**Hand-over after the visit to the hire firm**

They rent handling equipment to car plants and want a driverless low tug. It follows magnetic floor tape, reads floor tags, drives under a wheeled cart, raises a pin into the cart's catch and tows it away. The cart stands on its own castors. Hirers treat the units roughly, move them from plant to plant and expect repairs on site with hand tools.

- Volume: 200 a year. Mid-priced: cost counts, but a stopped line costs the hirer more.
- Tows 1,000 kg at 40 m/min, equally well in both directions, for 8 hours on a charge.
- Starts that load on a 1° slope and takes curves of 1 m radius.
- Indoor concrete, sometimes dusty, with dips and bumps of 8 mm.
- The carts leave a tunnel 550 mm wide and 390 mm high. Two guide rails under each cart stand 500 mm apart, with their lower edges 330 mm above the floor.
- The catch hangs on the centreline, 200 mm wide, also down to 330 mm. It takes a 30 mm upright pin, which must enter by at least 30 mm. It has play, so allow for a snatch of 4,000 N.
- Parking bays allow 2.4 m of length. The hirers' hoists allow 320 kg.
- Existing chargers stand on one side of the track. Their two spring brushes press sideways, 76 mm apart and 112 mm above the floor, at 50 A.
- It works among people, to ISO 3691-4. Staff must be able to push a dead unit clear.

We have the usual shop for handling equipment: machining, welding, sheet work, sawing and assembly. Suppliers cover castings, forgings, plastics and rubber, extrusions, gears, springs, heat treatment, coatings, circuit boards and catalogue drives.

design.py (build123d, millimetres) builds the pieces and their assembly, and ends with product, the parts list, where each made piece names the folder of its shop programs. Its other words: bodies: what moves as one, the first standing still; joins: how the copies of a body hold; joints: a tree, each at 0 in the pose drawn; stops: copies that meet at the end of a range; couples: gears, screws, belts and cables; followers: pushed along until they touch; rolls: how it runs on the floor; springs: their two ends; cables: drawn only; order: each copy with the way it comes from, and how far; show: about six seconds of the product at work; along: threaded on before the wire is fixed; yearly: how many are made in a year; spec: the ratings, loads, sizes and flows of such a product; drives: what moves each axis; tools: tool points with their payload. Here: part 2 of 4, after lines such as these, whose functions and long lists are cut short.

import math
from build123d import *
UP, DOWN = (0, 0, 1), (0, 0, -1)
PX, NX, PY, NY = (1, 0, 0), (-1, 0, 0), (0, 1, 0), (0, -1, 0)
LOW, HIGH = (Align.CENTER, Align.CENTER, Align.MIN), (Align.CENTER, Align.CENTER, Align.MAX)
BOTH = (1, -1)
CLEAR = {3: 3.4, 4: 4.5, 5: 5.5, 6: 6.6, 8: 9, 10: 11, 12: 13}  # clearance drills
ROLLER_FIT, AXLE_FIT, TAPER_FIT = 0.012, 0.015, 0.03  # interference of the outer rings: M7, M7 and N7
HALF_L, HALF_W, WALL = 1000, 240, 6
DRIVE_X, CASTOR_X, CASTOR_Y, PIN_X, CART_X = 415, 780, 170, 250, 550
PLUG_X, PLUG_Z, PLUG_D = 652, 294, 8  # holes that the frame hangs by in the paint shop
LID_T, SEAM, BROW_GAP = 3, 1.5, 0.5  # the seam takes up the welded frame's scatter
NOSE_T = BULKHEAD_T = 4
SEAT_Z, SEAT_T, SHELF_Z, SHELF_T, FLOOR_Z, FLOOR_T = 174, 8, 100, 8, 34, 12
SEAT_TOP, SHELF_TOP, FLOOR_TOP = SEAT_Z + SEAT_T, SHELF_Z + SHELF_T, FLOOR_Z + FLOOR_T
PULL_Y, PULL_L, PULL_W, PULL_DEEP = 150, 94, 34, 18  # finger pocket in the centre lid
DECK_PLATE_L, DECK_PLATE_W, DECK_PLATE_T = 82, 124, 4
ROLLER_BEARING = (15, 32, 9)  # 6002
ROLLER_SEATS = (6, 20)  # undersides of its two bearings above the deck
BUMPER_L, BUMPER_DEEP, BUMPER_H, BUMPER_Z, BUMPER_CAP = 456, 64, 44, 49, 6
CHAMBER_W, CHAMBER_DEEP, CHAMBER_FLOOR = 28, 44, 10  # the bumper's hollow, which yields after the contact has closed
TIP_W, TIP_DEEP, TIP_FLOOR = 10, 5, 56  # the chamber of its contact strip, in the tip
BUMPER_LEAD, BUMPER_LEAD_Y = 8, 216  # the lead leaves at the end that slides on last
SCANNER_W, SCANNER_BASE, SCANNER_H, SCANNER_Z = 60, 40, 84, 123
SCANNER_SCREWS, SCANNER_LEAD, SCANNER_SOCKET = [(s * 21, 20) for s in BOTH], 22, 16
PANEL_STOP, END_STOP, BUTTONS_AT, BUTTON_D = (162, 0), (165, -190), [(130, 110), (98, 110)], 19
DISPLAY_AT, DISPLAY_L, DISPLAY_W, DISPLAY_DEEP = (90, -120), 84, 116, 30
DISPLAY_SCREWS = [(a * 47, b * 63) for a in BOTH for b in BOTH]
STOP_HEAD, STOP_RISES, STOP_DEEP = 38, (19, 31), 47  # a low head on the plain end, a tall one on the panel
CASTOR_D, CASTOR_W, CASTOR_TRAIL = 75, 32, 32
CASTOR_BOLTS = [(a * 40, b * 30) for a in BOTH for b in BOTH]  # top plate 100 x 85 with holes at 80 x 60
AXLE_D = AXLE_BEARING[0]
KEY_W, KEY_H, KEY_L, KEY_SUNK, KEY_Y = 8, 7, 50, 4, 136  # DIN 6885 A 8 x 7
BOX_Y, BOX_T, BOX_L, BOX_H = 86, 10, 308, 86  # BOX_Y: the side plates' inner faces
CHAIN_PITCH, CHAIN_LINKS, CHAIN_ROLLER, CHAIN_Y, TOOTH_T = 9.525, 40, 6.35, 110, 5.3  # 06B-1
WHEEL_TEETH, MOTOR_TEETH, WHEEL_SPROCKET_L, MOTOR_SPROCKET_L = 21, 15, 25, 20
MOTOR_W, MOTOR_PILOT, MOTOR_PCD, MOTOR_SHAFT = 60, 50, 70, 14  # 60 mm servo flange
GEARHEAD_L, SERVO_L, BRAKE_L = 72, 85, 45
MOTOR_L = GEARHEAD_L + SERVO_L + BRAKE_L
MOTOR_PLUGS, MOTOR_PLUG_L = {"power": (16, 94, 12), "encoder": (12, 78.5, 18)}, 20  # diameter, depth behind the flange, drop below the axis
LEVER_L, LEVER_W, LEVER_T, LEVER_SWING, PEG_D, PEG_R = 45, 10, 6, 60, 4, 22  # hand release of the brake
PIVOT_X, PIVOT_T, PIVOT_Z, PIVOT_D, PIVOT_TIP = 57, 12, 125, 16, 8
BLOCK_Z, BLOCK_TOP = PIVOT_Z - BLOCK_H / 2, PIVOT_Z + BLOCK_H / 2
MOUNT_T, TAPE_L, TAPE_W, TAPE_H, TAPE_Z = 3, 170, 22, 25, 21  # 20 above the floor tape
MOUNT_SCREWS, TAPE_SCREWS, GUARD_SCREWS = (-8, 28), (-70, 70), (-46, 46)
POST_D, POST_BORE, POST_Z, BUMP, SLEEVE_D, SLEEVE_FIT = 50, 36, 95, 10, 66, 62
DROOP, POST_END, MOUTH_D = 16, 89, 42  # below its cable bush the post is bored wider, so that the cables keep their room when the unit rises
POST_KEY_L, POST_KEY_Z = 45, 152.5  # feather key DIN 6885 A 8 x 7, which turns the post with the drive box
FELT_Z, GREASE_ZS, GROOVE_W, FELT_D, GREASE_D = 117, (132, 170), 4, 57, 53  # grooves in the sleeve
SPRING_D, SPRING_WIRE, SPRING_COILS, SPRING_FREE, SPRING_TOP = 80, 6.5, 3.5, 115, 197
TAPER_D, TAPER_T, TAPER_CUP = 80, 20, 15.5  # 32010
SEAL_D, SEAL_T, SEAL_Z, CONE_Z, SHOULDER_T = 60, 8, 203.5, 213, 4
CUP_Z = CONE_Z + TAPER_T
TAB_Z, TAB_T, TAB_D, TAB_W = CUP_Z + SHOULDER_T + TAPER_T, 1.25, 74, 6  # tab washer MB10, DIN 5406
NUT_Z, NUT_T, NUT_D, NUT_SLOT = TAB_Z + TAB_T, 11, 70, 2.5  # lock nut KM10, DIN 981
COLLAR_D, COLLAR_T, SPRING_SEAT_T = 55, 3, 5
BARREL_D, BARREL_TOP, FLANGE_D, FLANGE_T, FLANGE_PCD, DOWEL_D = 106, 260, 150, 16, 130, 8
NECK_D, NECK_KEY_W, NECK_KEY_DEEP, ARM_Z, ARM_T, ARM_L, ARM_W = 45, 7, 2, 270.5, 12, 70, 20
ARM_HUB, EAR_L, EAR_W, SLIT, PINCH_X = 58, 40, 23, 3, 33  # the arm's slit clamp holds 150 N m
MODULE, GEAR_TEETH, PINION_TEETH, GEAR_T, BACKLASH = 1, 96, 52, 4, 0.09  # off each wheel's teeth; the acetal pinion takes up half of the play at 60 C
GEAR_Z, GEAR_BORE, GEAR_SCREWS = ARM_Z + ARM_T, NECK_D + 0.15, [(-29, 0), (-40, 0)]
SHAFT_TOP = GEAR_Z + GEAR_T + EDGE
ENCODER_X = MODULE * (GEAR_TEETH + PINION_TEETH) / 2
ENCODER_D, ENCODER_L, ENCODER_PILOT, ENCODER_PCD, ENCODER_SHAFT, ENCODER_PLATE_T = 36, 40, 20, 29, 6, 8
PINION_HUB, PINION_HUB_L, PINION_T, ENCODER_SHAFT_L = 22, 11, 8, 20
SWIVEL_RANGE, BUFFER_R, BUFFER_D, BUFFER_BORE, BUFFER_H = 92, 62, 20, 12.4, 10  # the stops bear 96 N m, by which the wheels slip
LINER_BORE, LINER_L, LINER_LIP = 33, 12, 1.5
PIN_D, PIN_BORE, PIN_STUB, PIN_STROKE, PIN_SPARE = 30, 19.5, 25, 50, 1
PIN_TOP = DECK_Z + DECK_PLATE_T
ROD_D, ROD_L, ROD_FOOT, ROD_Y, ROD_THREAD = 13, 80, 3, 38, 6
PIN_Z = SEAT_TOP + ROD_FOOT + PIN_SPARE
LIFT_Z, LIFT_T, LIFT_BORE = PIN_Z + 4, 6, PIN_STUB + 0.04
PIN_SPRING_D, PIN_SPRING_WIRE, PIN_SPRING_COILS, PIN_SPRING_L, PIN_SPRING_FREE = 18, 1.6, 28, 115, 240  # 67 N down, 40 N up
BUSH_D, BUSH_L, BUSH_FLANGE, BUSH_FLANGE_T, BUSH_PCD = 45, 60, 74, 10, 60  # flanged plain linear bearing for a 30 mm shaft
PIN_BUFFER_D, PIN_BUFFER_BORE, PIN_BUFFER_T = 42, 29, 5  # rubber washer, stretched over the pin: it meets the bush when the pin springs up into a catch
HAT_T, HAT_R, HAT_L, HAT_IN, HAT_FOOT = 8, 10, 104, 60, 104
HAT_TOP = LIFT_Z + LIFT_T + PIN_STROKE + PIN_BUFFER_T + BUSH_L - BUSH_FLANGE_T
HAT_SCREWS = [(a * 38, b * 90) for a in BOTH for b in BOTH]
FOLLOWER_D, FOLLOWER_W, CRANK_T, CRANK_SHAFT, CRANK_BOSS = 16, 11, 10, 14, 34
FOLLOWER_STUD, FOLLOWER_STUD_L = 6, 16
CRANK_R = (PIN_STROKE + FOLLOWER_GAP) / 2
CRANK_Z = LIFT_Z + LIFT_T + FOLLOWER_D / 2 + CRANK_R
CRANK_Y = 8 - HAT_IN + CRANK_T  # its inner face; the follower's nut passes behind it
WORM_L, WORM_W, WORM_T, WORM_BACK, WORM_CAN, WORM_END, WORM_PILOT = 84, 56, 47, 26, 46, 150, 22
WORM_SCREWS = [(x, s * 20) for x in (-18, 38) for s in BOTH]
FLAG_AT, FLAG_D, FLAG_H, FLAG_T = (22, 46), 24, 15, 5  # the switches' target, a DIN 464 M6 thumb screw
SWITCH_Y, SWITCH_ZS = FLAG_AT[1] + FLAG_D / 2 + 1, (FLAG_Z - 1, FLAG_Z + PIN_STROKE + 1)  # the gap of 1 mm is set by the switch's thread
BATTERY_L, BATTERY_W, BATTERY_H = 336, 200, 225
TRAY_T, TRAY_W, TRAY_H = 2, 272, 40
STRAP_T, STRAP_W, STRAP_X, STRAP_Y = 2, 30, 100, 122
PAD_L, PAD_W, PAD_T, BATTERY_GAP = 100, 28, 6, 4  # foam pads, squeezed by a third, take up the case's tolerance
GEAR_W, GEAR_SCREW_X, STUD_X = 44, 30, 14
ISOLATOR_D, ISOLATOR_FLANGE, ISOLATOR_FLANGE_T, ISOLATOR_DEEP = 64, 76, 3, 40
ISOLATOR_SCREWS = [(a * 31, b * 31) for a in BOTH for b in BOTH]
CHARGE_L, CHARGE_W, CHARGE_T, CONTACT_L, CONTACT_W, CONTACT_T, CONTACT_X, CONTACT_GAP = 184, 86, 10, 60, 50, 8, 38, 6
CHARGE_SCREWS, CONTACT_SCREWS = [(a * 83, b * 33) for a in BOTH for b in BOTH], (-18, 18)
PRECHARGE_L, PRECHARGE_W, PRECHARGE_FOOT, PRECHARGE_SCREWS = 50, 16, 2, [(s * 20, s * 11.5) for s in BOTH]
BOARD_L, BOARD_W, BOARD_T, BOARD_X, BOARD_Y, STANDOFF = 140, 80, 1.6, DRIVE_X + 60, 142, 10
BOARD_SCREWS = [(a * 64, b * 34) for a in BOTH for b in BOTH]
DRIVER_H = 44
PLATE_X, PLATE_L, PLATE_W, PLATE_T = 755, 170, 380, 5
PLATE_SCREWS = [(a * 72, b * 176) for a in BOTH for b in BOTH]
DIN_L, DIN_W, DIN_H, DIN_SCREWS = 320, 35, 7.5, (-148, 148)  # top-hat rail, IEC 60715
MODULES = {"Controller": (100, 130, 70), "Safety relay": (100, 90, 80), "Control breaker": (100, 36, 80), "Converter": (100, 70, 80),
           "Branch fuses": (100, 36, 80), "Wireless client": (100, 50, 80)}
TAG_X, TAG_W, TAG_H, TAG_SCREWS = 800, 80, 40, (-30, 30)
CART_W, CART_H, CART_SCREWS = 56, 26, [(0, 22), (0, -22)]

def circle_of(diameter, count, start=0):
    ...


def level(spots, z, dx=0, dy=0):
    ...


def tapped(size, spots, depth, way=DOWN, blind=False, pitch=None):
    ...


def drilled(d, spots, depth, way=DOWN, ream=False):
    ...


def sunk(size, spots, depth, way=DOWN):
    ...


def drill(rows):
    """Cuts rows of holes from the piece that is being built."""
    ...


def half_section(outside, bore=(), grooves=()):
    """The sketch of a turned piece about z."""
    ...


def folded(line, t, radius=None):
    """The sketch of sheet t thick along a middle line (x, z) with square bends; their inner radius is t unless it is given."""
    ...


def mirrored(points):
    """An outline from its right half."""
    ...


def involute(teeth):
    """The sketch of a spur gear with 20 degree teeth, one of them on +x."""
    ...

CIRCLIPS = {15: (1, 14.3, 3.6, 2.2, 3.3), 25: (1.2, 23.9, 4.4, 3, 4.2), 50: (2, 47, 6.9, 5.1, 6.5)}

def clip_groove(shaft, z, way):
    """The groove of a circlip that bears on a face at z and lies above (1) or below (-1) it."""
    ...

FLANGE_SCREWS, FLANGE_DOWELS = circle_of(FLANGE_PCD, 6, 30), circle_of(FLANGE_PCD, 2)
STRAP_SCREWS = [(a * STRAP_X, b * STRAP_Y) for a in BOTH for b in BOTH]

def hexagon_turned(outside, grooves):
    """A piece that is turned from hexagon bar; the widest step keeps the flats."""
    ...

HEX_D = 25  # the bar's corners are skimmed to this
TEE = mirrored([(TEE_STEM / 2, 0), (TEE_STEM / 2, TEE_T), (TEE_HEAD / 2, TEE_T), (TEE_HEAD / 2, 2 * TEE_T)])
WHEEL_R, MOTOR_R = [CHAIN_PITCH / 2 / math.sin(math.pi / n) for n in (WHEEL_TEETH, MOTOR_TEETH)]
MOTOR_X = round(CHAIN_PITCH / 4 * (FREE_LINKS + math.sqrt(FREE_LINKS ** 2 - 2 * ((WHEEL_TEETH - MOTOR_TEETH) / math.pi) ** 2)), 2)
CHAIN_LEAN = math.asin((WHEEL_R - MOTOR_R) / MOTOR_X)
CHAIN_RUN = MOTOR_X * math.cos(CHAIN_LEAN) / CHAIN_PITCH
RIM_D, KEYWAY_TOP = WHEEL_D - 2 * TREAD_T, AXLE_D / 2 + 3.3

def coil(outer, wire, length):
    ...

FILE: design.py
SHAFT_OUTSIDE = [(POST_D, POST_END, SPRING_TOP), (COLLAR_D, SPRING_TOP, SPRING_TOP + COLLAR_T), (POST_D, SPRING_TOP + COLLAR_T, ARM_Z), (NECK_D, ARM_Z, SHAFT_TOP)]
SHAFT_INSIDE = [(MOUTH_D, POST_END, POST_Z), (POST_BORE, POST_Z, SHAFT_TOP)]
SHAFT_GROOVES = [clip_groove(POST_D, BLOCK_Z - DROOP, -1), (POST_D - 1, SPRING_TOP - 3, SPRING_TOP)]  # the second is the grinding wheel's run-out
SHAFT_THREAD = (POST_D, 1.5, TAB_Z - 1.5, ARM_Z)  # M50 x 1.5
NECK_KEY_FLOOR, NECK_KEY_Z = NECK_D / 2 - NECK_KEY_DEEP, TAB_Z - 2


def make_swivel_shaft():
    """Hollow for the cables; above its collar it turns in the bearings, below it is the suspension's post, hardened and ground."""
    with BuildPart() as shaft:
        revolve(half_section(SHAFT_OUTSIDE, SHAFT_INSIDE, SHAFT_GROOVES), Axis.Z)
        with BuildSketch(Plane((POST_D / 2 - KEY_SUNK, 0, POST_KEY_Z), UP, PX)):
            SlotOverall(POST_KEY_L + 0.2, KEY_W)
        with BuildSketch(Plane((NECK_KEY_FLOOR, 0, SHAFT_TOP), UP, PX)):  # one keyway for the tab washer and the stop arm
            SlotCenterToCenter(2 * (SHAFT_TOP - NECK_KEY_Z), NECK_KEY_W)
        extrude(amount=KEY_H, mode=Mode.SUBTRACT)
    return shaft.part


SPRING_SEAT_OUTSIDE = [(SPRING_D + 3, SPRING_TOP, SPRING_TOP + SPRING_SEAT_T), (SEAL_D, SPRING_TOP + SPRING_SEAT_T, CONE_Z)]
SPRING_SEAT_INSIDE = [(COLLAR_D + 0.4, SPRING_TOP, SPRING_TOP + COLLAR_T), (POST_D + 0.05, SPRING_TOP + COLLAR_T, CONE_Z)]


def make_spring_seat():
    """It passes the spring's force to the lower bearing, and the seal runs on it."""
    with BuildPart() as seat:
        revolve(half_section(SPRING_SEAT_OUTSIDE, SPRING_SEAT_INSIDE), Axis.Z)
    return seat.part


FLANGE_Z, BARREL_SCREWS = SEAT_Z - FLANGE_T, circle_of((BARREL_D + TAPER_D) / 2, 4, 45)
BARREL_OUTSIDE = [(FLANGE_D, FLANGE_Z, SEAT_Z), (BARREL_D, SEAT_Z, BARREL_TOP)]
BARREL_INSIDE = [(88, FLANGE_Z, SEAL_Z), (TAPER_D - TAPER_FIT, SEAL_Z, CUP_Z), (73, CUP_Z, CUP_Z + SHOULDER_T), (TAPER_D - TAPER_FIT, CUP_Z + SHOULDER_T, BARREL_TOP)]
BARREL_HOLES = [tapped(10, level(FLANGE_SCREWS, SEAT_Z), FLANGE_T), drilled(DOWEL_D - 0.03, level(FLANGE_DOWELS, SEAT_Z), FLANGE_T, ream=True),
                tapped(6, level(BARREL_SCREWS, BARREL_TOP), 14, blind=True)]


def make_swivel_housing():
    """Seats for two 32010 bearings and a 60 x 80 seal, over a skirt round the spring."""
    with BuildPart() as housing:
        revolve(half_section(BARREL_OUTSIDE, BARREL_INSIDE), Axis.Z)
        drill(BARREL_HOLES)
    return housing.part


BUFFER_ANGLE = math.radians(180 - SWIVEL_RANGE) - math.asin((BUFFER_D + ARM_W) / 2 / BUFFER_R)
BUFFERS = [(BUFFER_R * math.cos(BUFFER_ANGLE), s * BUFFER_R * math.sin(BUFFER_ANGLE)) for s in BOTH]
ENCODER_SCREWS = circle_of(ENCODER_PCD, 3)
ENCODER_PLATE_HOLES = [sunk(6, level(BARREL_SCREWS, ENCODER_PLATE_T), ENCODER_PLATE_T), tapped(8, level(BUFFERS, ENCODER_PLATE_T), ENCODER_PLATE_T),
                       drilled(CLEAR[3], level(ENCODER_SCREWS, ENCODER_PLATE_T, dx=ENCODER_X), ENCODER_PLATE_T)]


def make_encoder_plate():
    """It covers the upper bearing and carries the encoder and the two end stops."""
    with BuildPart() as plate:
        with BuildSketch() as outline:
            half = [(ENCODER_X + 23, 20), (BUFFERS[0][0] + 6, BUFFER_R + 16), (-BARREL_D / 2, 44)]
            Polygon(*half, *[(x, -y) for x, y in half[::-1]], align=None)
            fillet(outline.vertices(), 14)
            Circle(NUT_D / 2 + 1.5, mode=Mode.SUBTRACT)
            with Locations((ENCODER_X, 0)):
                Circle(ENCODER_PILOT / 2 + 0.1, mode=Mode.SUBTRACT)
        extrude(amount=ENCODER_PLATE_T)
        drill(ENCODER_PLATE_HOLES)
    return plate.part


ARM_HOLES = [tapped(4, level(GEAR_SCREWS, ARM_T), ARM_T), drilled(CLEAR[6], [(PINCH_X, EAR_W / 2, ARM_T / 2)], (EAR_W - SLIT) / 2, NY),
             tapped(6, [(PINCH_X, -EAR_W / 2, ARM_T / 2)], (EAR_W - SLIT) / 2, PY)]


def make_stop_arm():
    """Clamped on the shaft's neck without play; its tab finds the steering's zero again."""
    with BuildPart() as arm:
        with BuildSketch() as outline:
            Circle(ARM_HUB / 2)
            Rectangle(ARM_L, ARM_W, align=(Align.MAX, Align.CENTER))
            Rectangle(EAR_L, EAR_W, align=(Align.MIN, Align.CENTER))
            fillet(outline.vertices().filter_by(lambda v: v.X < -ARM_W), 4)
            fillet(outline.vertices().group_by(Axis.X)[-1], 1.5)
            Circle(NECK_D / 2 + 0.05, mode=Mode.SUBTRACT)
            with Locations((0, NECK_KEY_FLOOR + 0.2)):
                Rectangle(NECK_KEY_W - 0.3, 2 * NECK_KEY_DEEP, align=(Align.CENTER, Align.MIN))
            fillet(outline.vertices().sort_by(lambda v: math.hypot(v.X, v.Y))[:2], 0.3)
            Rectangle(EAR_L, SLIT, align=(Align.MIN, Align.CENTER), mode=Mode.SUBTRACT)
        extrude(amount=ARM_T)
        drill(ARM_HOLES)
    return arm.part


GEAR_HOLES = [drilled(CLEAR[4], level(GEAR_SCREWS, GEAR_T), GEAR_T)]


def make_swivel_gear():
    """Centred on the shaft's neck and screwed to the stop arm."""
    with BuildPart() as gear:
        extrude(involute(GEAR_TEETH), GEAR_T)
        Hole(GEAR_BORE / 2)
        drill(GEAR_HOLES)
    return gear.part


PINION_OUTSIDE = [(PINION_HUB, -PINION_HUB_L, 0), (MODULE * (PINION_TEETH + 2), 0, PINION_T)]
PINION_HOLES = [tapped(3, [(PINION_HUB / 2, 0, -PINION_HUB_L / 2)], PINION_HUB / 2 - 2, NX)]


def make_encoder_pinion():
    with BuildPart() as pinion:
        extrude(involute(PINION_TEETH), PINION_T)
        Cylinder(PINION_HUB / 2, PINION_HUB_L, align=HIGH)
        Hole(ENCODER_SHAFT / 2)
        drill(PINION_HOLES)
    return pinion.part


# ================================================================ pin unit, about the pin's axis with z from the floor
# The frame's x lies across the vehicle and its y along it
HAT_MID = HAT_IN + HAT_T / 2
HAT_LINE = [(-HAT_FOOT, SEAT_TOP + HAT_T / 2), (-HAT_MID, SEAT_TOP + HAT_T / 2), (-HAT_MID, HAT_TOP - HAT_T / 2),
            (HAT_MID, HAT_TOP - HAT_T / 2), (HAT_MID, SEAT_TOP + HAT_T / 2), (HAT_FOOT, SEAT_TOP + HAT_T / 2)]
BUSH_SCREWS = circle_of(BUSH_PCD, 4, 45)
HAT_HOLES = [tapped(6, level(BUSH_SCREWS, HAT_TOP), HAT_T), drilled(CLEAR[8], [(y, x, SEAT_TOP) for x, y in HAT_SCREWS], HAT_T, UP),
             tapped(5, [(HAT_IN + HAT_T, x, CRANK_Z + z) for x, z in WORM_SCREWS], HAT_T, NX),
             tapped(8, [(-HAT_IN - HAT_T, FLAG_AT[0], z) for z in SWITCH_ZS], HAT_T, PX, pitch=1)]


def make_pin_frame():
    """A hat section that carries the pin's bush, its motor and its switches."""
    with BuildPart() as frame:
        extrude(folded(HAT_LINE, HAT_T, HAT_R), HAT_L / 2, both=True)
        with BuildSketch(Plane.XY.offset(SEAT_TOP)):
            Circle(BUSH_D / 2 + 0.15)
        extrude(amount=HAT_TOP - SEAT_TOP, mode=Mode.SUBTRACT)
        with BuildSketch(Plane.YZ.offset(HAT_IN)):
            with Locations((0, CRANK_Z)):
                Circle(WORM_PILOT / 2 + 0.2)
        extrude(amount=HAT_T, mode=Mode.SUBTRACT)
        drill(HAT_HOLES)
    return frame.part


PIN_OUTSIDE = [(PIN_STUB, PIN_Z, LIFT_Z + LIFT_T), (PIN_D, LIFT_Z + LIFT_T, PIN_TOP)]
PIN_GROOVES = [clip_groove(PIN_STUB, LIFT_Z, -1)]
PIN_SPRING_Z = SEAT_TOP + ROD_FOOT
PIN_DEPTH, PIN_CHAMFER = PIN_SPRING_Z + PIN_SPRING_L - PIN_Z, 2.5


def make_tow_pin():
    """Ground shafting, hollow for its spring."""
    with BuildPart() as pin:
        revolve(half_section(PIN_OUTSIDE, grooves=PIN_GROOVES), Axis.Z)
        with BuildSketch(Plane.XZ):
            Polygon((PIN_D / 2 - PIN_CHAMFER, PIN_TOP), (PIN_D / 2, PIN_TOP - PIN_CHAMFER), (PIN_D / 2, PIN_TOP), align=None)
        revolve(axis=Axis.Z, mode=Mode.SUBTRACT)
        drill([drilled(PIN_BORE, [(0, 0, PIN_Z)], PIN_DEPTH, UP)])
    return pin.part


def make_pin_spring():
    return coil(PIN_SPRING_D, PIN_SPRING_WIRE, PIN_SPRING_L)


ROD_OUTSIDE = [(ROD_THREAD, -SEAT_T, 0), (HEX_D, 0, ROD_FOOT), (ROD_D, ROD_FOOT, ROD_L)]
ROD_GROOVES = [(4.4, -1.5, 0)]


def make_guide_rod():
    """One guides the pin's spring, the other keeps the lift plate from turning."""
    return hexagon_turned(ROD_OUTSIDE, ROD_GROOVES)


LIFT_HOLES = [tapped(6, level([FLAG_AT], LIFT_T), LIFT_T)]


def make_lift_plate():
    """The crank's roller pushes it down. It is faced to fill the room between the pin's shoulder and its circlip."""
    with BuildPart() as plate:
        with BuildSketch():
            with Locations((0, CRANK_Y + 1)):
                RectangleRounded(2 * CRANK_R + 20, FLAG_AT[1] + 8 - CRANK_Y - 1, 4, align=(Align.CENTER, Align.MIN))
            Circle(LIFT_BORE / 2, mode=Mode.SUBTRACT)
            with Locations((0, ROD_Y)):
                Circle(ROD_D / 2 + 0.3, mode=Mode.SUBTRACT)
        extrude(amount=LIFT_T)
        drill(LIFT_HOLES)
    return plate.part


CRANK_HOLES = [drilled(CRANK_SHAFT, [(0, 0, CRANK_T)], CRANK_T, ream=True), drilled(FOLLOWER_STUD, [(0, CRANK_R, CRANK_T)], CRANK_T, ream=True),
               tapped(5, [(CRANK_BOSS / 2, 0, CRANK_T / 2)], CRANK_BOSS / 2 - CRANK_SHAFT / 2 + 1, NX)]
MOTOR_KEY = 5  # DIN 6885 A 5 x 5, on both kinds of motor
CRANK_KEY_TOP = CRANK_SHAFT / 2 + 2.3


def make_crank():
    """Keyed on the motor's shaft, with a set screw on the key."""
    with BuildPart() as crank:
        with BuildSketch():
            RectangleRounded(CRANK_BOSS, CRANK_BOSS, 6)
            with Locations((0, CRANK_R / 2)):
                SlotCenterToCenter(CRANK_R, FOLLOWER_D - 2, rotation=90)
        extrude(amount=CRANK_T)
        with Locations((CRANK_KEY_TOP / 2, 0, 0)):
            Box(CRANK_KEY_TOP, MOTOR_KEY, CRANK_T, align=LOW, mode=Mode.SUBTRACT)
        drill(CRANK_HOLES)
    return crank.part


# ================================================================ carriers of the electrics
TRAY_X = (BATTERY_L + TRAY_T) / 2 + BATTERY_GAP
TRAY_LINE = [(-TRAY_X, TRAY_H), (-TRAY_X, TRAY_T / 2), (TRAY_X, TRAY_T / 2), (TRAY_X, TRAY_H)]


def make_battery_tray():
    with BuildPart() as tray:
        extrude(folded(TRAY_LINE, TRAY_T), TRAY_W / 2, both=True)
        with Locations(STRAP_SCREWS):
            Hole(CLEAR[6] / 2)
    return tray.part


STRAP_IN, STRAP_H = (BATTERY_W + STRAP_T) / 2 + BATTERY_GAP, BATTERY_H + BATTERY_GAP
STRAP_LINE = [(-STRAP_Y - 12, STRAP_T / 2), (-STRAP_IN, STRAP_T / 2), (-STRAP_IN, STRAP_H + STRAP_T / 2),
              (STRAP_IN, STRAP_H + STRAP_T / 2), (STRAP_IN, STRAP_T / 2), (STRAP_Y + 12, STRAP_T / 2)]
STRAP_HOLES = [drilled(CLEAR[6], [(s * STRAP_Y, 0, STRAP_T) for s in BOTH], STRAP_T)]


def make_battery_strap():
    with BuildPart() as strap:
        extrude(folded(STRAP_LINE, STRAP_T), STRAP_W / 2, both=True)
        drill(STRAP_HOLES)
    return strap.part


CONTACT_STUDS = [(s * CONTACT_X + x, 0) for s in BOTH for x in CONTACT_SCREWS]
LUG_X, CHARGE_STUD_L = CONTACT_X + CONTACT_SCREWS[1], 35
CHARGE_HOLES = [drilled(CLEAR[5], level(CHARGE_SCREWS, 0), CHARGE_T, UP), drilled(CLEAR[6], level(CONTACT_STUDS, 0), CHARGE_T, UP)]


def make_charge_block():
    """It holds the two charge plates in the far side's window, and closes it."""
    with BuildPart() as block:
        with BuildSketch():
            RectangleRounded(CHARGE_L, CHARGE_W, 6)
        extrude(amount=CHARGE_T)
        drill(CHARGE_HOLES)
    return block.part


CONTACT_HOLES = [sunk(6, [(x, 0, 0) for x in CONTACT_SCREWS], CONTACT_T, UP)]


def make_charge_plate():
    """The brushes of a charger beside the track press on it; its two studs are silver-soldered in."""
    with BuildPart() as plate:
        with BuildSketch():
            RectangleRounded(CONTACT_L, CONTACT_W, 8)
        extrude(amount=CONTACT_T)
        drill(CONTACT_HOLES)
    return plate.part


MOUNTING_HOLES = [tapped(4, [(0, y, PLATE_T) for y in DIN_SCREWS], PLATE_T)]


def make_mounting_plate():
    """It carries the rail of an end bay, and lifts out with its modules wired."""
    with BuildPart() as plate:
        with BuildSketch():
            RectangleRounded(PLATE_L, PLATE_W, 6)
            with Locations(PLATE_SCREWS):
                Circle(CLEAR[5] / 2, mode=Mode.SUBTRACT)
            with Locations([(CASTOR_X - PLATE_X + x, s * (CASTOR_Y + y)) for x, y in CASTOR_BOLTS if y < 0 for s in BOTH]):
                Circle(5, mode=Mode.SUBTRACT)  # room for the tips of the castors' screws
        extrude(amount=PLATE_T)
        drill(MOUNTING_HOLES)
    return plate.part


def make_node_board():
    """One in each drive bay: it switches the pin motor and puts the bay's sensors on the CAN bus."""
    with BuildPart() as board:
        with BuildSketch():
            RectangleRounded(BOARD_L, BOARD_W, 3)
            with Locations(BOARD_SCREWS):
                Circle(4.3 / 2, mode=Mode.SUBTRACT)
        extrude(amount=BOARD_T)
    return board.part


# ================================================================ standard parts
# Screws by thread: head diameter, head height, key
HEADS = {"ISO4762": {4: (7, 4, 3), 5: (8.5, 5, 4), 6: (10, 6, 5), 8: (13, 8, 6), 10: (16, 10, 8)},
         "ISO7380": {3: (5.7, 1.65, 2), 4: (7.6, 2.2, 2.5), 5: (9.5, 2.75, 3), 6: (10.5, 3.3, 4)},
         "ISO10642": {4: (8.96, 2.48, 2.5), 5: (11.2, 3.1, 3), 6: (13.44, 3.72, 4), 8: (17.92, 4.96, 5)},
         "ISO4026": {3: (3, 0, 1.5), 5: (5, 0, 2.5)}}
HEXAGON_HEADS = {5: (8, 3.5), 8: (13, 5.3)}  # ISO 4017: across flats, height


def make_screw(standard, size, length):
    head, high, key = HEADS[standard][size]
    r, tip = size / 2, 0.1 * size
    crown = {"ISO4762": [(r, 0), (head / 2, 0), (head / 2, 0.9 * high), (0.45 * head, high)],
             "ISO7380": [(r, 0), (head / 2, 0), (head / 2, 0.15 * high), (0.42 * head, 0.6 * high), (0.65 * key, high)],
             "ISO10642": [(r, -high), (head / 2, 0)], "ISO4026": [(r, 0)]}[standard]
    top = crown[-1][1]
    with BuildPart() as screw:
        with BuildSketch(Plane.XZ):
            Polygon((0, -length), (r - tip, -length), (r, tip - length), *crown, (0, top), align=None)
        revolve(axis=Axis.Z)
        with BuildSketch(Plane.XY.offset(top)):
            RegularPolygon(key / 2, 6, major_radius=False)
        extrude(amount=-0.55 * key, mode=Mode.SUBTRACT)
    return screw.part


def make_nut(size, flats, high):
    with BuildPart() as nut:
        with BuildSketch():
            RegularPolygon(flats / 2, 6, major_radius=False)
            Circle(size / 2, mode=Mode.SUBTRACT)
        extrude(amount=high)
    return nut.part


def make_hexagon_screw(size, length):
    with BuildPart() as screw:
        add(make_nut(size, *HEXAGON_HEADS[size]))
        revolve(half_section([(size, -length, HEXAGON_HEADS[size][1] / 2)]), Axis.Z)
        Cylinder(size / 2, HEXAGON_HEADS[size][1], align=LOW)
    return screw.part


def make_nylon_insert_nut():
    with BuildPart() as nut:
        add(make_nut(4, 7, 3.2))
        with Locations((0, 0, 3.2)):
            Cone(3.3, 2.8, 1.8, align=LOW)
        Hole(2)
    return nut.part


def make_switch_target():
    return round_piece([(6, -LIFT_T, 0), (FLAG_D / 2, 0, FLAG_H - FLAG_T), (FLAG_D, FLAG_H - FLAG_T, FLAG_H)])


def make_washer(bore, outer, thick):
    return coil(outer, (outer - bore) / 2, thick)


def round_piece(outside, bore=(), grooves=()):
    with BuildPart() as piece:
        revolve(half_section(outside, bore, grooves), Axis.Z)
    return piece.part


ROLLER_SPACER_Z = ROLLER_SEATS[0] + ROLLER_BEARING[2]


def make_roller_spacer():
    return make_washer(ROLLER_BEARING[0] + 0.2, 19, ROLLER_SEATS[1] - ROLLER_SPACER_Z)


def make_dowel():
    return round_piece([(DOWEL_D, 0, 20)])


def make_standoff():
    with BuildPart() as standoff:
        add(make_nut(4, 7, STANDOFF))
        Cylinder(2, 2, align=LOW)
        Cylinder(2, 8, align=HIGH)
    return standoff.part


def make_inner_ring(bore, outer, wide):
    return round_piece([(bore + 0.32 * (outer - bore), 0, wide)], [(bore, 0, wide)])


def make_outer_ring(bore, outer, wide):
    """With its balls and its two seals, which lie a little below the faces."""
    with BuildPart() as ring:
        revolve(half_section([(outer, 0, wide)], [(outer - 0.3 * (outer - bore), 0, wide)]), Axis.Z)
        with BuildSketch(Plane.XY.offset(0.6)):
            Circle(outer / 2 - 1)
            Circle((bore + 0.32 * (outer - bore)) / 2 + 0.05, mode=Mode.SUBTRACT)
        extrude(amount=wide - 1.2)
    return ring.part


TAPER_RACE = (34, 38)  # radii of the cup's raceway at its back and its front


def make_taper_cup():
    with BuildPart() as cup:
        revolve(half_section([(TAPER_D, 0, TAPER_CUP)]), Axis.Z)
        Cone(*TAPER_RACE, TAPER_CUP, align=LOW, mode=Mode.SUBTRACT)
    return cup.part


def make_taper_cone():
    """With its rollers and cage."""
    race = [(TAPER_RACE[0] + (TAPER_RACE[1] - TAPER_RACE[0]) * z / TAPER_CUP - 0.04, z) for z in (1, TAPER_CUP - 1)]
    with BuildPart() as cone:
        with BuildSketch(Plane.XZ):
            Polygon((POST_D / 2, 0), (28.5, 0), *race, (32.5, TAPER_CUP + 1), (32.5, TAPER_T), (POST_D / 2 + 1, TAPER_T), (POST_D / 2, TAPER_T - 1), align=None)
        revolve(axis=Axis.Z)
    return cone.part


def make_shaft_seal():
    r, room = SEAL_D / 2, (TAPER_D - SEAL_D) / 2
    case = [(0.93, 0), (1, 0.1), (1, 0.9), (0.93, 1), (0.72, 1), (0.72, 0.28)]
    lip = [(0.3, 0.28), (0.3, 0.95), (0.2, 0.95), (0, 0.72), (0.2, 0.28), (0.2, 0)]
    with BuildPart() as seal:
        with BuildSketch(Plane.XZ):
            Polygon(*[(r + a * room, b * SEAL_T) for a, b in case + lip], align=None)
        revolve(axis=Axis.Z)
    return seal.part


def make_lock_nut():
    with BuildPart() as nut:
        revolve(half_section([(NUT_D, 0, NUT_T)], [(POST_D, 0, NUT_T)]), Axis.Z)
        with PolarLocations(NUT_D / 2, 4):
            Box(2 * NUT_SLOT, TAB_W + 0.2, NUT_T, align=LOW, mode=Mode.SUBTRACT)
    return nut.part


def make_tab_washer():
    """Its inner tab lies in the shaft's keyway, and one outer tab is bent up into a slot of the nut."""
    # The other twelve tabs are drawn flat
    root, bent = 30.5, NUT_D / 2 - NUT_SLOT + 0.1
    with BuildPart() as washer:
        with BuildSketch():
            Circle(root)
            with PolarLocations(0, 12, 360 / 13, 12 * 360 / 13):
                Rectangle(TAB_D / 2, TAB_W, align=(Align.MIN, Align.CENTER))
            Rectangle(bent + TAB_T, TAB_W, align=(Align.MIN, Align.CENTER))
            Circle(POST_D / 2 + 0.1, mode=Mode.SUBTRACT)
            with Locations((POST_D / 2, 0)):
                Rectangle(5, TAB_W)
        extrude(amount=TAB_T)
        with Locations((bent + TAB_T / 2, 0, 0)):
            Box(TAB_T, TAB_W, 5, align=LOW)
    return washer.part


def make_circlip(shaft):
    thick, groove, lug, back, gap = CIRCLIPS[shaft]
    r = groove / 2
    with BuildPart() as ring:
        with BuildSketch():
            with Locations((0, 0.2 * back)):
                Circle(r + 0.8 * back)
            with Locations((0, -0.6 * r)):
                Rectangle(gap + 2 * lug, r + lug, align=(Align.CENTER, Align.MAX))
            Circle(r + lug, mode=Mode.INTERSECT)
            Circle(r, mode=Mode.SUBTRACT)
            Rectangle(gap, r + 2 * lug, align=(Align.CENTER, Align.MAX), mode=Mode.SUBTRACT)
            across = (gap + lug) / 2
            with Locations([(s * across, -math.sqrt((r + 0.55 * lug) ** 2 - across ** 2)) for s in BOTH]):
                Circle(0.22 * lug, mode=Mode.SUBTRACT)
        extrude(amount=thick)
    return ring.part


def make_key(length):
    with BuildPart() as key:
        with BuildSketch():
            SlotOverall(length, KEY_W)
        extrude(amount=KEY_H)
    return key.part


def make_post_wiper():
    return make_washer(POST_D - 0.4, FELT_D, GROOVE_W)


NIPPLE_THREAD = 5.5


def make_grease_nipple():
    """Its head leans 45 degrees toward +x."""
    head = Plane((0, 0, 4.5), (1, 0, -1), NY)
    with BuildPart() as nipple:
        revolve(half_section([(6, -NIPPLE_THREAD, 1)]), Axis.Z)
        with BuildSketch():
            RegularPolygon(4.5, 6, major_radius=False, rotation=30)
        extrude(amount=8)
        with BuildSketch(head):
            Polygon((0, 0), (3, 0), (3, 5), (2.45, 6.4), (2.45, 7.8), (3.25, 8.8), (3.25, 9.9), (1.6, 12.5), (0, 12.5), align=None)
        revolve(axis=Axis(head.origin, head.y_dir))
        drill([drilled(2.5, [(0, 0, -NIPPLE_THREAD)], 10, UP)])
    return nipple.part


def make_lid_pull():
    """Its rim lies on z = 0, and a barb on each long wall catches under the lid."""
    with BuildPart() as pull:
        with BuildSketch():
            RectangleRounded(PULL_L + 8, PULL_W + 8, 8)
        extrude(amount=1.5)
        with BuildSketch():
            RectangleRounded(PULL_L, PULL_W, 4)
        extrude(amount=-PULL_DEEP)
        with BuildSketch(Plane.YZ):
            Polygon(*mirrored([(PULL_W / 2 + 0.8, -LID_T), (PULL_W / 2, -LID_T - 5)]), align=None)
        extrude(amount=PULL_L / 6, both=True)
        with BuildSketch(Plane.XY.offset(1.5)):
            RectangleRounded(PULL_L - 3, PULL_W - 3, 2.5)
        extrude(amount=-PULL_DEEP, mode=Mode.SUBTRACT)
        with Locations((0, PULL_W / 2, 0)):  # the ledge that the fingers lift it by
            Box(PULL_L, 12, 1.5, align=(Align.CENTER, Align.MAX, Align.MIN))
    return pull.part


def make_pivot_bush():
    with BuildPart() as bush:
        Cylinder(PIVOT_D / 2 + 1, PIVOT_T - 1, align=HIGH)
        Cylinder(12, 1, align=LOW)
        Hole(PIVOT_D / 2)
    return bush.part


def make_pin_bush():
    """Its flange stands on z = 0 and its body hangs below."""
    with BuildPart() as bush:
        revolve(half_section([(BUSH_D, BUSH_FLANGE_T - BUSH_L, 0), (BUSH_FLANGE, 0, BUSH_FLANGE_T)], [(PIN_D + 0.04, BUSH_FLANGE_T - BUSH_L, BUSH_FLANGE_T)]), Axis.Z)
        with Locations(level(BUSH_SCREWS, BUSH_FLANGE_T)):
            CounterBoreHole(CLEAR[6] / 2, 5.5, 6.1, BUSH_FLANGE_T)
    return bush.part


def make_pin_buffer():
    return round_piece([(PIN_BUFFER_D, 0, PIN_BUFFER_T)], [(PIN_BUFFER_BORE, 0, PIN_BUFFER_T)])


def make_follower_stud():
    return round_piece([(FOLLOWER_STUD, -FOLLOWER_STUD_L, 0), (12, 0, 1), (9, 1, FOLLOWER_W), (12, FOLLOWER_W, FOLLOWER_W + 1.2)])


def make_follower_ring():
    return round_piece([(FOLLOWER_D, 1.1, FOLLOWER_W - 0.1)], [(9.06, 1.1, FOLLOWER_W - 0.1)])


def make_buffer_sleeve():
    return round_piece([(BUFFER_D, 0, BUFFER_H)], [(BUFFER_BORE, 0, BUFFER_H)])


def make_bore_liner():
    return round_piece([(POST_BORE + 0.6, -LINER_L, 0), (POST_BORE + 4, 0, LINER_LIP)], [(LINER_BORE, -LINER_L, LINER_LIP)])


def make_battery_pad():
    with BuildPart() as pad:
        Box(PAD_L, PAD_W, PAD_T, align=LOW)
    return pad.part


def make_eye_bolt():
    with BuildPart() as bolt:
        Cylinder(4, 13, align=HIGH)
        Cylinder(10, 2.7, align=LOW)
        with Locations((0, 0, 2.7)):
            Cone(9.8, 2.2, 3.3, align=LOW)
        with Locations(Location((0, 0, 18), (90, 0, 0))):
            Torus(14, 4)
    return bolt.part


def make_hole_plug():
    return round_piece([(PLUG_D + 0.3, -WALL, 0), (PLUG_D + 3, 0, 1.5)])


def make_cable_bush():
    return round_piece([(BUMPER_LEAD + 0.3, -NOSE_T, 0), (BUMPER_LEAD + 4, 0, 2)], [(5.4, -NOSE_T, 2)])


def make_grommet(hole, bore, panel):
    with BuildPart() as grommet:
        revolve(half_section([(hole + 3, -panel - 2.5, 2.5)], [(bore, -panel - 2.5, 2.5)], [(hole, -panel, 0)]), Axis.Z)
    return grommet.part


# ================================================================ bought units
MOTOR_SET_SCREW = 9

def sprocket(teeth, bore, hub, length, key, key_top):
    """06B-1, bored and keyed; its teeth are centred on z = 0, its hub points along +z, and a gap along +x."""
    pitch_r = CHAIN_PITCH / 2 / math.sin(math.pi / teeth)
    seat = 0.515 * CHAIN_ROLLER
    with BuildPart() as wheel:
        with BuildSketch(Plane.XY.offset(-TOOTH_T / 2)):
            Circle(pitch_r + 2)
            with PolarLocations(pitch_r, teeth):
                Circle(seat, mode=Mode.SUBTRACT)
                Polygon(*[(seat * a, seat * b) for a, b in [(-0.42, -0.9), (1, -1.5), (1, 1.5), (-0.42, 0.9)]], align=None, mode=Mode.SUBTRACT)
        extrude(amount=TOOTH_T)
        with Locations((0, 0, -TOOTH_T / 2)):
            Cylinder(hub / 2, length, align=LOW)
        Hole(bore / 2)
        with Locations((key_top / 2, 0, 0)):
            Box(key_top, key, 2 * length, mode=Mode.SUBTRACT)
    return wheel.part


def make_wheel_sprocket():
    return sprocket(WHEEL_TEETH, AXLE_D, 46, WHEEL_SPROCKET_L, KEY_W, KEYWAY_TOP)


def make_motor_sprocket():
    with BuildPart() as wheel:
        add(sprocket(MOTOR_TEETH, MOTOR_SHAFT, 34, MOTOR_SPROCKET_L, MOTOR_KEY, MOTOR_SHAFT / 2 + 2.3))
        drill([drilled(5, [(17, 0, MOTOR_SET_SCREW)], 9, NX)])
    return wheel.part


def chain_pins():
    """Where the chain's pins lie, clockwise from the top of the wheel's sprocket."""
    lean, wrap = math.degrees(CHAIN_LEAN), MOTOR_TEETH * (0.5 - CHAIN_LEAN / math.pi)
    motor, pins = Vector(MOTOR_X, 0), []
    for s in range(CHAIN_LINKS):
        if s < CHAIN_RUN:
            pins.append(Vector(s * CHAIN_PITCH, WHEEL_R).rotate(Axis.Z, -lean))
        elif s < CHAIN_RUN + wrap:
            pins.append(motor + Vector(0, MOTOR_R).rotate(Axis.Z, -lean - (s - CHAIN_RUN) * 360 / MOTOR_TEETH))
        elif s < 2 * CHAIN_RUN + wrap:
            pins.append(motor + Vector((CHAIN_RUN + wrap - s) * CHAIN_PITCH, -MOTOR_R).rotate(Axis.Z, lean))
        else:
            pins.append(Vector(0, WHEEL_R).rotate(Axis.Z, -lean + (CHAIN_LINKS - s) * 360 / WHEEL_TEETH))
    return pins


def make_chain():
    pins = chain_pins()
    links = [Location((p + q) / 2, (0, 0, math.degrees(math.atan2(q.Y - p.Y, q.X - p.X)))) for p, q in zip(pins, pins[1:] + pins[:1])]
    with BuildPart() as chain:
        for first, z, thick in ((0, 2.86, 1.4), (1, 4.3, 1.1)):  # inner and outer plates
            with BuildSketch(Plane.XY.offset(z), Plane.XY.offset(-z - thick)):
                with Locations(links[first::2]):
                    SlotCenterToCenter(CHAIN_PITCH, 8.2)
            extrude(amount=thick)
        with Locations(pins):
            Cylinder(CHAIN_ROLLER / 2, 6)
            Cylinder(1.64, 13.5)
    return chain.part


def make_gearmotor():
    """Gearhead, servo motor, and brake with encoder, one behind the other below the flange at z = 0."""
    with BuildPart() as motor:
        for top, length, wide in ((0, 14, MOTOR_W), (14, GEARHEAD_L - 28, None), (GEARHEAD_L - 14, 14, MOTOR_W), (GEARHEAD_L, SERVO_L, MOTOR_W - 1), (GEARHEAD_L + SERVO_L, BRAKE_L, MOTOR_W)):
            with BuildSketch(Plane.XY.offset(-top)):
                RectangleRounded(wide, wide, 6) if wide else Circle(MOTOR_W / 2 - 1)
            extrude(amount=-length)
        Cylinder(MOTOR_PILOT / 2, 3, align=LOW)
        for d, deep, drop in MOTOR_PLUGS.values():  # keyed plugs, low enough for the cables to bend under the post
            with Locations(Plane((1 - MOTOR_W / 2, -drop, -deep), z_dir=NX)):
                Cylinder(d / 2, MOTOR_PLUG_L + 1, align=LOW)
        peg = math.radians(LEVER_SWING / 2) + math.asin((LEVER_W + PEG_D) / 2 / PEG_R)
        with Locations([(PEG_R * math.cos(peg), s * PEG_R * math.sin(peg), -MOTOR_L) for s in BOTH]):  # the brake lever's stops
            Cylinder(PEG_D / 2, LEVER_T, align=HIGH)
        drill([drilled(MOTOR_SHAFT + 0.06, [(0, 0, 3)], 33), drilled(5, level(circle_of(MOTOR_PCD, 4, 45), 0), 12), drilled(LEVER_W, [(0, 0, -MOTOR_L)], 12, UP)])
    return motor.part


def make_brake_lever():
    """Turned up, its cam lifts the brake's armature and stays there in a notch, so that the dead vehicle can be pushed."""
    with BuildPart() as lever:
        with BuildSketch():
            Circle(LEVER_W + 2)
            with Locations((LEVER_L / 2, 0)):
                SlotOverall(LEVER_L, LEVER_W)
        extrude(amount=-LEVER_T)
        Cylinder(LEVER_W / 2 - 0.02, 11.9, align=LOW)
    return lever.part


def keyed_shaft(d, start, tip, key_l):
    """A motor's output shaft with its key toward +x."""
    with BuildPart() as shaft:
        revolve(half_section([(d, start, tip)]), Axis.Z)
        with BuildSketch(Plane.YZ.offset(d / 2 - 3)):
            with Locations((0, tip - 0.5 - key_l / 2)):
                SlotOverall(key_l, MOTOR_KEY, rotation=90)
        extrude(amount=MOTOR_KEY)
    return shaft.part


def make_gearmotor_shaft():
    return keyed_shaft(MOTOR_SHAFT, -29.9, CHAIN_Y + 5 - BOX_Y, 20)


def make_tape_sensor():
    with BuildPart() as sensor:
        Box(TAPE_W, TAPE_L, TAPE_H, align=HIGH)
        chamfer(sensor.edges().filter_by(Axis.Y), 1)
        with Locations(Plane((-TAPE_W / 2, 0, -10), z_dir=NX)):
            Cylinder(5, 10, align=LOW)
        drill([drilled(4, [(0, y, 0) for y in TAPE_SCREWS], 10)])
    return sensor.part


def make_encoder():
    with BuildPart() as encoder:
        revolve(half_section([(ENCODER_D, -ENCODER_L, 0), (ENCODER_PILOT, 0, 3)]), Axis.Z)
        with Locations(Plane((0, 0, 10 - ENCODER_L), z_dir=PX)):
            Cylinder(5, ENCODER_D / 2 + 8, align=LOW)
        drill([drilled(ENCODER_SHAFT + 0.06, [(0, 0, 3)], 13), drilled(3, level(ENCODER_SCREWS, 0), 6)])
    return encoder.part


def flatted_shaft(d, start, tip, flat, flat_l):
    """A unit's output shaft with a flat toward +x."""
    with BuildPart() as shaft:
        revolve(half_section([(d, start, tip)]), Axis.Z)
        with Locations((flat, 0, tip)):
            Box(d, d, flat_l, align=(Align.MIN, Align.CENTER, Align.MAX), mode=Mode.SUBTRACT)
    return shaft.part


ENCODER_FLAT = 2.5


def make_encoder_shaft():
    return flatted_shaft(ENCODER_SHAFT - 0.02, -9.9, ENCODER_SHAFT_L, ENCODER_FLAT, 12)


WORM_LEAD, WORM_LEAD_H = WORM_END - 14, WORM_CAN / 2 + 5


def make_pin_motor():
    """The gearbox's face lies on z = 0 and the motor points along +x."""
    with BuildPart() as motor:
        with BuildSketch():
            with Locations((-WORM_BACK, 0)):
                RectangleRounded(WORM_L, WORM_W, 4, align=(Align.MIN, Align.CENTER))
        extrude(amount=-WORM_T)
        with Locations(Plane((WORM_END, 0, -WORM_T / 2), z_dir=PX)):
            Cylinder(WORM_CAN / 2, WORM_END + WORM_BACK - WORM_L, align=HIGH)
        with Locations(Plane((WORM_LEAD, 0, -WORM_T / 2), z_dir=NY)):
            Cylinder(5, WORM_LEAD_H, align=LOW)
        Cylinder(WORM_PILOT / 2, 2, align=LOW)
        drill([drilled(CRANK_SHAFT + 0.06, [(0, 0, 2)], 30), drilled(CLEAR[5], level(WORM_SCREWS, 0), WORM_T)])
    return motor.part


def make_pin_motor_shaft():
    return keyed_shaft(CRANK_SHAFT - 0.02, -27.9, HAT_IN + HAT_T + CRANK_Y, 16)


SWITCH_L = 40


def make_pin_switch():
    return round_piece([(8, 0, SWITCH_L)])


def make_cart_sensor():
    with BuildPart() as sensor:
        with BuildSketch():
            RectangleRounded(40, CART_W, 4)
        extrude(amount=-CART_H)
        Cylinder(PIN_D / 2, LID_T + DECK_PLATE_T - 0.5, align=LOW)
        drill([drilled(4, level(CART_SCREWS, 0), 10)])
    return sensor.part


CASTOR_PLATE_T, CASTOR_CROWN, CASTOR_FORK_T = 4, 13, 3
CASTOR_AXLE = (-CASTOR_TRAIL, 0, CASTOR_D / 2 - SHELF_Z)


def make_castor_plate():
    with BuildPart() as plate:
        with BuildSketch():
            RectangleRounded(100, 85, 9)
            with Locations(CASTOR_BOLTS):
                Circle(CLEAR[8] / 2, mode=Mode.SUBTRACT)
        extrude(amount=-CASTOR_PLATE_T)
        under = -CASTOR_CROWN - CASTOR_FORK_T - 0.1
        revolve(half_section([(18, under - 2.5, under), (12, under, -8), (48, -8, -CASTOR_PLATE_T)]), Axis.Z)  # upper race and king pin
    return plate.part


def make_castor_fork():
    leg = CASTOR_W / 2 + 2
    with BuildPart() as fork:
        with BuildSketch(Plane.XZ):
            Polygon((24, -CASTOR_CROWN), (-26, -CASTOR_CROWN), (-CASTOR_TRAIL - 11, CASTOR_AXLE[2]), (-CASTOR_TRAIL + 7, CASTOR_AXLE[2] - 9), (24, -CASTOR_CROWN - 10), align=None)
            with Locations((CASTOR_AXLE[0], CASTOR_AXLE[2])):
                Circle(12)
        extrude(amount=leg + CASTOR_FORK_T, both=True)
        with Locations((0, 0, -CASTOR_CROWN - CASTOR_FORK_T)):
            Box(2 * CASTOR_D, 2 * leg, CASTOR_D, align=HIGH, mode=Mode.SUBTRACT)
        with Locations((0, 0, -CASTOR_CROWN)):
            Cylinder(25, CASTOR_CROWN - 8.1, align=LOW)  # lower race
        Hole(6.05)
        with Locations(Plane(CASTOR_AXLE, z_dir=PY)):
            Cylinder(5, 2 * leg + 2)
        for s in BOTH:  # the axle's head and nut
            with BuildSketch(Plane(Vector(CASTOR_AXLE) + (0, s * (leg + CASTOR_FORK_T), 0), PX, (0, s, 0))):
                RegularPolygon(8, 6, major_radius=False)
            extrude(amount=5)
    return fork.part


def make_castor_wheel():
    """Its axis is z."""
    with BuildPart() as wheel:
        Cylinder(CASTOR_D / 2, CASTOR_W)
        fillet(wheel.edges().filter_by(GeomType.CIRCLE), 4)
        with Locations((0, 0, CASTOR_W / 2), (0, 0, -CASTOR_W / 2)):
            Cylinder(0.35 * CASTOR_D, 6, mode=Mode.SUBTRACT)
        Cylinder(11, CASTOR_W + 3.8)
        Hole(5.05)
    return wheel.part


def bullet(grow):
    """The bumper's section: x is upright and z stands out from the nose."""
    with BuildSketch(Plane.XZ) as section:
        Ellipse(BUMPER_H / 2 + grow, BUMPER_DEEP + grow)
        Rectangle(2 * BUMPER_H, 2 * BUMPER_DEEP, align=(Align.CENTER, Align.MAX), mode=Mode.SUBTRACT)
    return section.sketch


def make_bumper():
    with BuildPart() as edge:
        extrude(bullet(0), BUMPER_L / 2, both=True)
        with BuildSketch(Plane.XZ):
            Polygon(*TEE, align=None)
            with Locations((0, CHAMBER_FLOOR + CHAMBER_DEEP / 2)):
                Ellipse(CHAMBER_W / 2, CHAMBER_DEEP / 2)
            with Locations((0, TIP_FLOOR + TIP_DEEP / 2)):
                Ellipse(TIP_W / 2, TIP_DEEP / 2)
        extrude(amount=BUMPER_L / 2, both=True, mode=Mode.SUBTRACT)
        drill([drilled(BUMPER_LEAD - 2, [(0, BUMPER_LEAD_Y, 0)], TIP_FLOOR + TIP_DEEP / 2, UP)])
    return edge.part


def make_bumper_cap():
    with BuildPart() as cap:
        extrude(bullet(1), BUMPER_CAP, PY)
    return cap.part


def make_scanner():
    with BuildPart() as base:
        with BuildSketch():
            RectangleRounded(SCANNER_W, SCANNER_W, 6, align=(Align.MIN, Align.CENTER))
        extrude(amount=SCANNER_BASE)
        with Locations(Plane((0, 0, SCANNER_LEAD), z_dir=NX)):  # its keyed M12 socket reaches through the nose
            Cylinder(SCANNER_SOCKET / 2, SCANNER_SOCKET, align=LOW)
        drill([drilled(4, [(0, y, z) for y, z in SCANNER_SCREWS], 10, PX)])
    return base.part


def make_scanner_hood():
    with BuildPart() as hood:
        with Locations((SCANNER_W / 2, 0, SCANNER_BASE)):
            Cone(SCANNER_W / 2 - 2, SCANNER_W / 2 - 7, SCANNER_H - SCANNER_BASE, align=LOW)
        fillet(hood.edges().sort_by(Axis.Z)[-1], 3)
    return hood.part


STOP_COLLAR, STOP_BARREL = 2, 14


def make_stop_body():
    return round_piece([(22, -STOP_BARREL, 0), (29.5, 0, STOP_COLLAR)])


def make_stop_head(rise):
    with BuildPart() as head:
        with BuildSketch(Plane.XZ) as section:
            Polygon((0, STOP_COLLAR), (14, STOP_COLLAR), (14, rise - 13), (STOP_HEAD / 2, rise - 10), (STOP_HEAD / 2, rise - 1), (0, rise), align=None)
            fillet(section.vertices().group_by(Axis.X)[-1].sort_by(Axis.Y)[-1], 4)
        revolve(axis=Axis.Z)
    return head.part


def make_stop_contacts():
    with BuildPart() as contacts:
        with Locations((0, 0, -STOP_BARREL)):
            Box(30, 30, 6, align=HIGH)
        with Locations((5, 0, -STOP_BARREL - 6), (-5, 0, -STOP_BARREL - 6)):
            Box(9.6, 38, STOP_DEEP - STOP_BARREL - 6, align=HIGH)
    return contacts.part


BUTTON_DEEP, HORN_DEEP = 32, 26


def make_button():
    return round_piece([(BUTTON_D - 3, -BUTTON_DEEP, -16), (BUTTON_D, -16, 0), (BUTTON_D + 3, 0, 1.5), (BUTTON_D - 4, 1.5, 3)])


def make_release_switch():
    with BuildPart() as switch:
        revolve(half_section([(22, -HORN_DEEP, 0), (29.5, 0, 6)]), Axis.Z)
        with BuildSketch(Plane.XY.offset(6)):
            SlotOverall(26, 7)
        extrude(amount=12)
    return switch.part


def make_aerial():
    with BuildPart() as aerial:
        revolve(half_section([(22, -HORN_DEEP, 0)]), Axis.Z)
        Cylinder(27, 14, align=LOW)
        fillet(aerial.edges().sort_by(Axis.Z)[-1], 8)
    return aerial.part


def make_sounder():
    with BuildPart() as sounder:
        revolve(half_section([(22, -HORN_DEEP, 0), (30, 0, 8)]), Axis.Z)
        drill([drilled(2.5, level([(0, 0), *circle_of(14, 6)], 8), 3)])
    return sounder.part


SCREEN = (58, 98, 1)


def make_display():
    with BuildPart() as display:
        with BuildSketch():
            RectangleRounded(DISPLAY_L + 20, DISPLAY_W + 20, 5)
            with Locations(DISPLAY_SCREWS):
                Circle(CLEAR[3] / 2, mode=Mode.SUBTRACT)
        extrude(amount=3)
        with BuildSketch():
            RectangleRounded(DISPLAY_L, DISPLAY_W, 3)
        extrude(amount=-DISPLAY_DEEP)
        with Locations((0, 0, 3)):
            Box(*SCREEN, align=HIGH, mode=Mode.SUBTRACT)
    return display.part


def make_screen():
    with BuildPart() as screen:
        with Locations((0, 0, 3)):
            Box(*SCREEN, align=HIGH)
    return screen.part


def make_tag_reader():
    with BuildPart() as reader:
        with BuildSketch():
            RectangleRounded(TAG_W, TAG_W, 6)
        extrude(amount=-TAG_H)
        with Locations([(0, y, -TAG_H) for y in TAG_SCREWS]):
            Hole(CLEAR[5] / 2)
            Cylinder(5, TAG_H - 10, align=LOW, mode=Mode.SUBTRACT)
    return reader.part


POLE_H = 14
POLES = {"plus": (-149, 70), "minus": (149, 70), "charge plus": (-155, -70), "coil": (60, -70), "data": (140, -70)}


def make_battery():
    with BuildPart() as battery:
        Box(BATTERY_L, BATTERY_W, BATTERY_H, align=LOW)
        fillet(battery.edges(), 5)
        with Locations(level(POLES.values(), BATTERY_H)):  # shrouded, keyed sockets
            Box(20, 24, POLE_H, align=LOW)
        with Locations((0, 0, BATTERY_H)):  # the hand grip
            Box(110, 36, 30, mode=Mode.SUBTRACT)
            Box(110, 12, 6, align=HIGH)
    return battery.part


GEAR_FOOT, STUD_H = 4, 10
GEAR_H = {"fuse": 30, "control fuse": 30, "drive": 62, "minus": 22, "charge": 62, "charge fuse": 30}


def switchgear(high, round_body=False):
    """A unit with a two-hole foot and two studs on top."""
    with BuildPart() as unit:
        with BuildSketch():
            RectangleRounded(2 * GEAR_SCREW_X + 14, GEAR_W, 6)
            with Locations((GEAR_SCREW_X, 0), (-GEAR_SCREW_X, 0)):
                Circle(CLEAR[5] / 2, mode=Mode.SUBTRACT)
        extrude(amount=GEAR_FOOT)
        with BuildSketch():
            Circle(GEAR_W / 2 - 0.2) if round_body else RectangleRounded(GEAR_W + 2, GEAR_W, 4)
        extrude(amount=high)
        with Locations((STUD_X, 0, high), (-STUD_X, 0, high)):
            Cylinder(7.5, STUD_H, align=LOW)
    return unit.part


def make_fuse_holder():
    return switchgear(GEAR_H["fuse"])


def make_isolator():
    """Its flange stands on z = 0. The handle is sunk in a closed dish, flush with the skin, and has a hole for a padlock."""
    dish = 22
    with BuildPart() as isolator:
        with BuildSketch():
            RectangleRounded(ISOLATOR_FLANGE, ISOLATOR_FLANGE, 6)
            with Locations(ISOLATOR_SCREWS):
                Circle(CLEAR[4] / 2, mode=Mode.SUBTRACT)
        extrude(amount=ISOLATOR_FLANGE_T)
        revolve(half_section([(ISOLATOR_D, -WALL, ISOLATOR_DEEP)]), Axis.Z)
        drill([drilled(ISOLATOR_D - 6, [(0, 0, -WALL)], dish, UP)])
        with BuildSketch(Plane.XY.offset(1 - WALL)):
            SlotOverall(46, 10)
        extrude(amount=dish - 1)
        drill([drilled(7, [(12, 5, 8 - WALL)], 10, NY)])
        with Locations((STUD_X, 0, ISOLATOR_DEEP), (-STUD_X, 0, ISOLATOR_DEEP)):
            Cylinder(7.5, STUD_H, align=LOW)
    return isolator.part


def make_precharge_resistor():
    with BuildPart() as resistor:
        with BuildSketch():
            with Locations([(x, y / 2) for x, y in PRECHARGE_SCREWS]):
                RectangleRounded(10, PRECHARGE_W + 3, 2)
            with Locations(PRECHARGE_SCREWS):
                Circle(CLEAR[3] / 2, mode=Mode.SUBTRACT)
        extrude(amount=PRECHARGE_FOOT)
        Box(PRECHARGE_L, PRECHARGE_W, PRECHARGE_W, align=LOW)
        with Locations(Plane((0, 0, PRECHARGE_W / 2), z_dir=PX)):  # its two lugs
            Cylinder(2, PRECHARGE_L + 20)
    return resistor.part


def make_contactor():
    return switchgear(GEAR_H["drive"], round_body=True)


def make_minus_bar():
    return switchgear(GEAR_H["minus"])


DRIVER_FOOT = 4


def make_servo_driver():
    with BuildPart() as driver:
        with BuildSketch():
            RectangleRounded(BOARD_L, BOARD_W, 3)
            with Locations(BOARD_SCREWS):
                Circle(CLEAR[4] / 2, mode=Mode.SUBTRACT)
        extrude(amount=DRIVER_FOOT)
        Box(BOARD_L - 26, BOARD_W, DRIVER_H - 6, align=LOW)
        with Locations((0, 25, 0), (0, -25, 0)):  # rows of keyed sockets
            Box(BOARD_L - 34, 14, DRIVER_H, align=LOW)
        with GridLocations(8, 0, 13, 1):  # cooling ribs
            Box(2, 28, DRIVER_H, align=LOW)
    return driver.part


def make_din_rail():
    with BuildPart() as rail:
        with BuildSketch(Plane.XZ):
            Polygon(*mirrored([(13.5, 0), (13.5, DIN_H - 1), (DIN_W / 2, DIN_H - 1), (DIN_W / 2, DIN_H), (12.5, DIN_H), (12.5, 1)]), align=None)
        extrude(amount=DIN_L / 2, both=True)
        with Locations([(0, y) for y in DIN_SCREWS]):
            Hole(CLEAR[4] / 2)
    return rail.part


MODULE_FOOT, TERMINAL_X, TERMINAL_DROP = 4, 40, 21


def make_module(name):
    """A case that clips on the top-hat rail, with a row of plug-in terminals on each shoulder."""
    length, wide, high = MODULES[name]
    with BuildPart() as case:
        with BuildSketch(Plane.XZ):
            Polygon(*mirrored([(length / 2, MODULE_FOOT), (length / 2, high - TERMINAL_DROP), (TERMINAL_X - 10, high - TERMINAL_DROP), (TERMINAL_X - 10, high)]), align=None)
            Polygon(*mirrored([(DIN_W / 2 - 1.5, 0), (DIN_W / 2 - 1.5, DIN_H - 1), (DIN_W / 2, DIN_H - 1), (DIN_W / 2, DIN_H)]), align=None, mode=Mode.SUBTRACT)
        extrude(amount=wide / 2, both=True)
    return case.part


# ================================================================ what each piece is
S235, S355, ALU, WHITE = "mild steel S235", "structural steel S355", "aluminium 6061-T6", "#eceeee paint"


def made(name, material, finish, **more):
    return {name: {"folder": name.lower().replace(" ", "_"), "material": material, "finish": finish, **more}}


def bought(name, sold_as, material, finish, grams, **more):
    return {name: {"bought": sold_as, "material": material, "finish": finish, "grams": grams, **more}}


def thread(male, d, pitch, start, end):
    return {"male": male, "d": d, "pitch": pitch, "from": list(start), "to": list(end)}


def along_z(male, d, pitch, z0, z1):
    return [thread(male, d, pitch, (0, 0, z0), (0, 0, z1))]


def threads_of(rows):
    return [thread(False, row["d"], row["tap"], spot, Vector(spot) + Vector(row["way"]) * row["depth"]) for row in rows if row.get("tap") for spot in row["spots"]]


GEARMOTOR = "brushless servo gear motor 24 V 200 W 3000 rpm, planetary gearbox 25:1, 60 mm flange, with encoder and 24 V spring brake with latching hand release"
PIN_MOTOR = "worm gear motor 24 V 20 rpm, 12 N m, 84 x 56, keyed shaft 14 mm"
ENCODER = "absolute rotary encoder 36 mm, CANopen 24 V, shaft 6 mm"
CASTOR = "swivel castor, top plate 100 x 85, 75 x 32 polyurethane, 150 kg"
TAPER = "taper roller bearing 32010, 50 x 80 x 20"
SCANNER = "safety laser scanner 24 V 4 W, 180 degrees, protective field 2 m, warning field 4 m, two OSSD outputs"
STOP = "emergency stop button 22 mm, 38 mm head, twist release, 2 NC"
DISPLAY = "touch display 4.3 inch, 24 V 3 W"
FOLLOWER = "cam follower KR16, 16 x 11, stud M6"
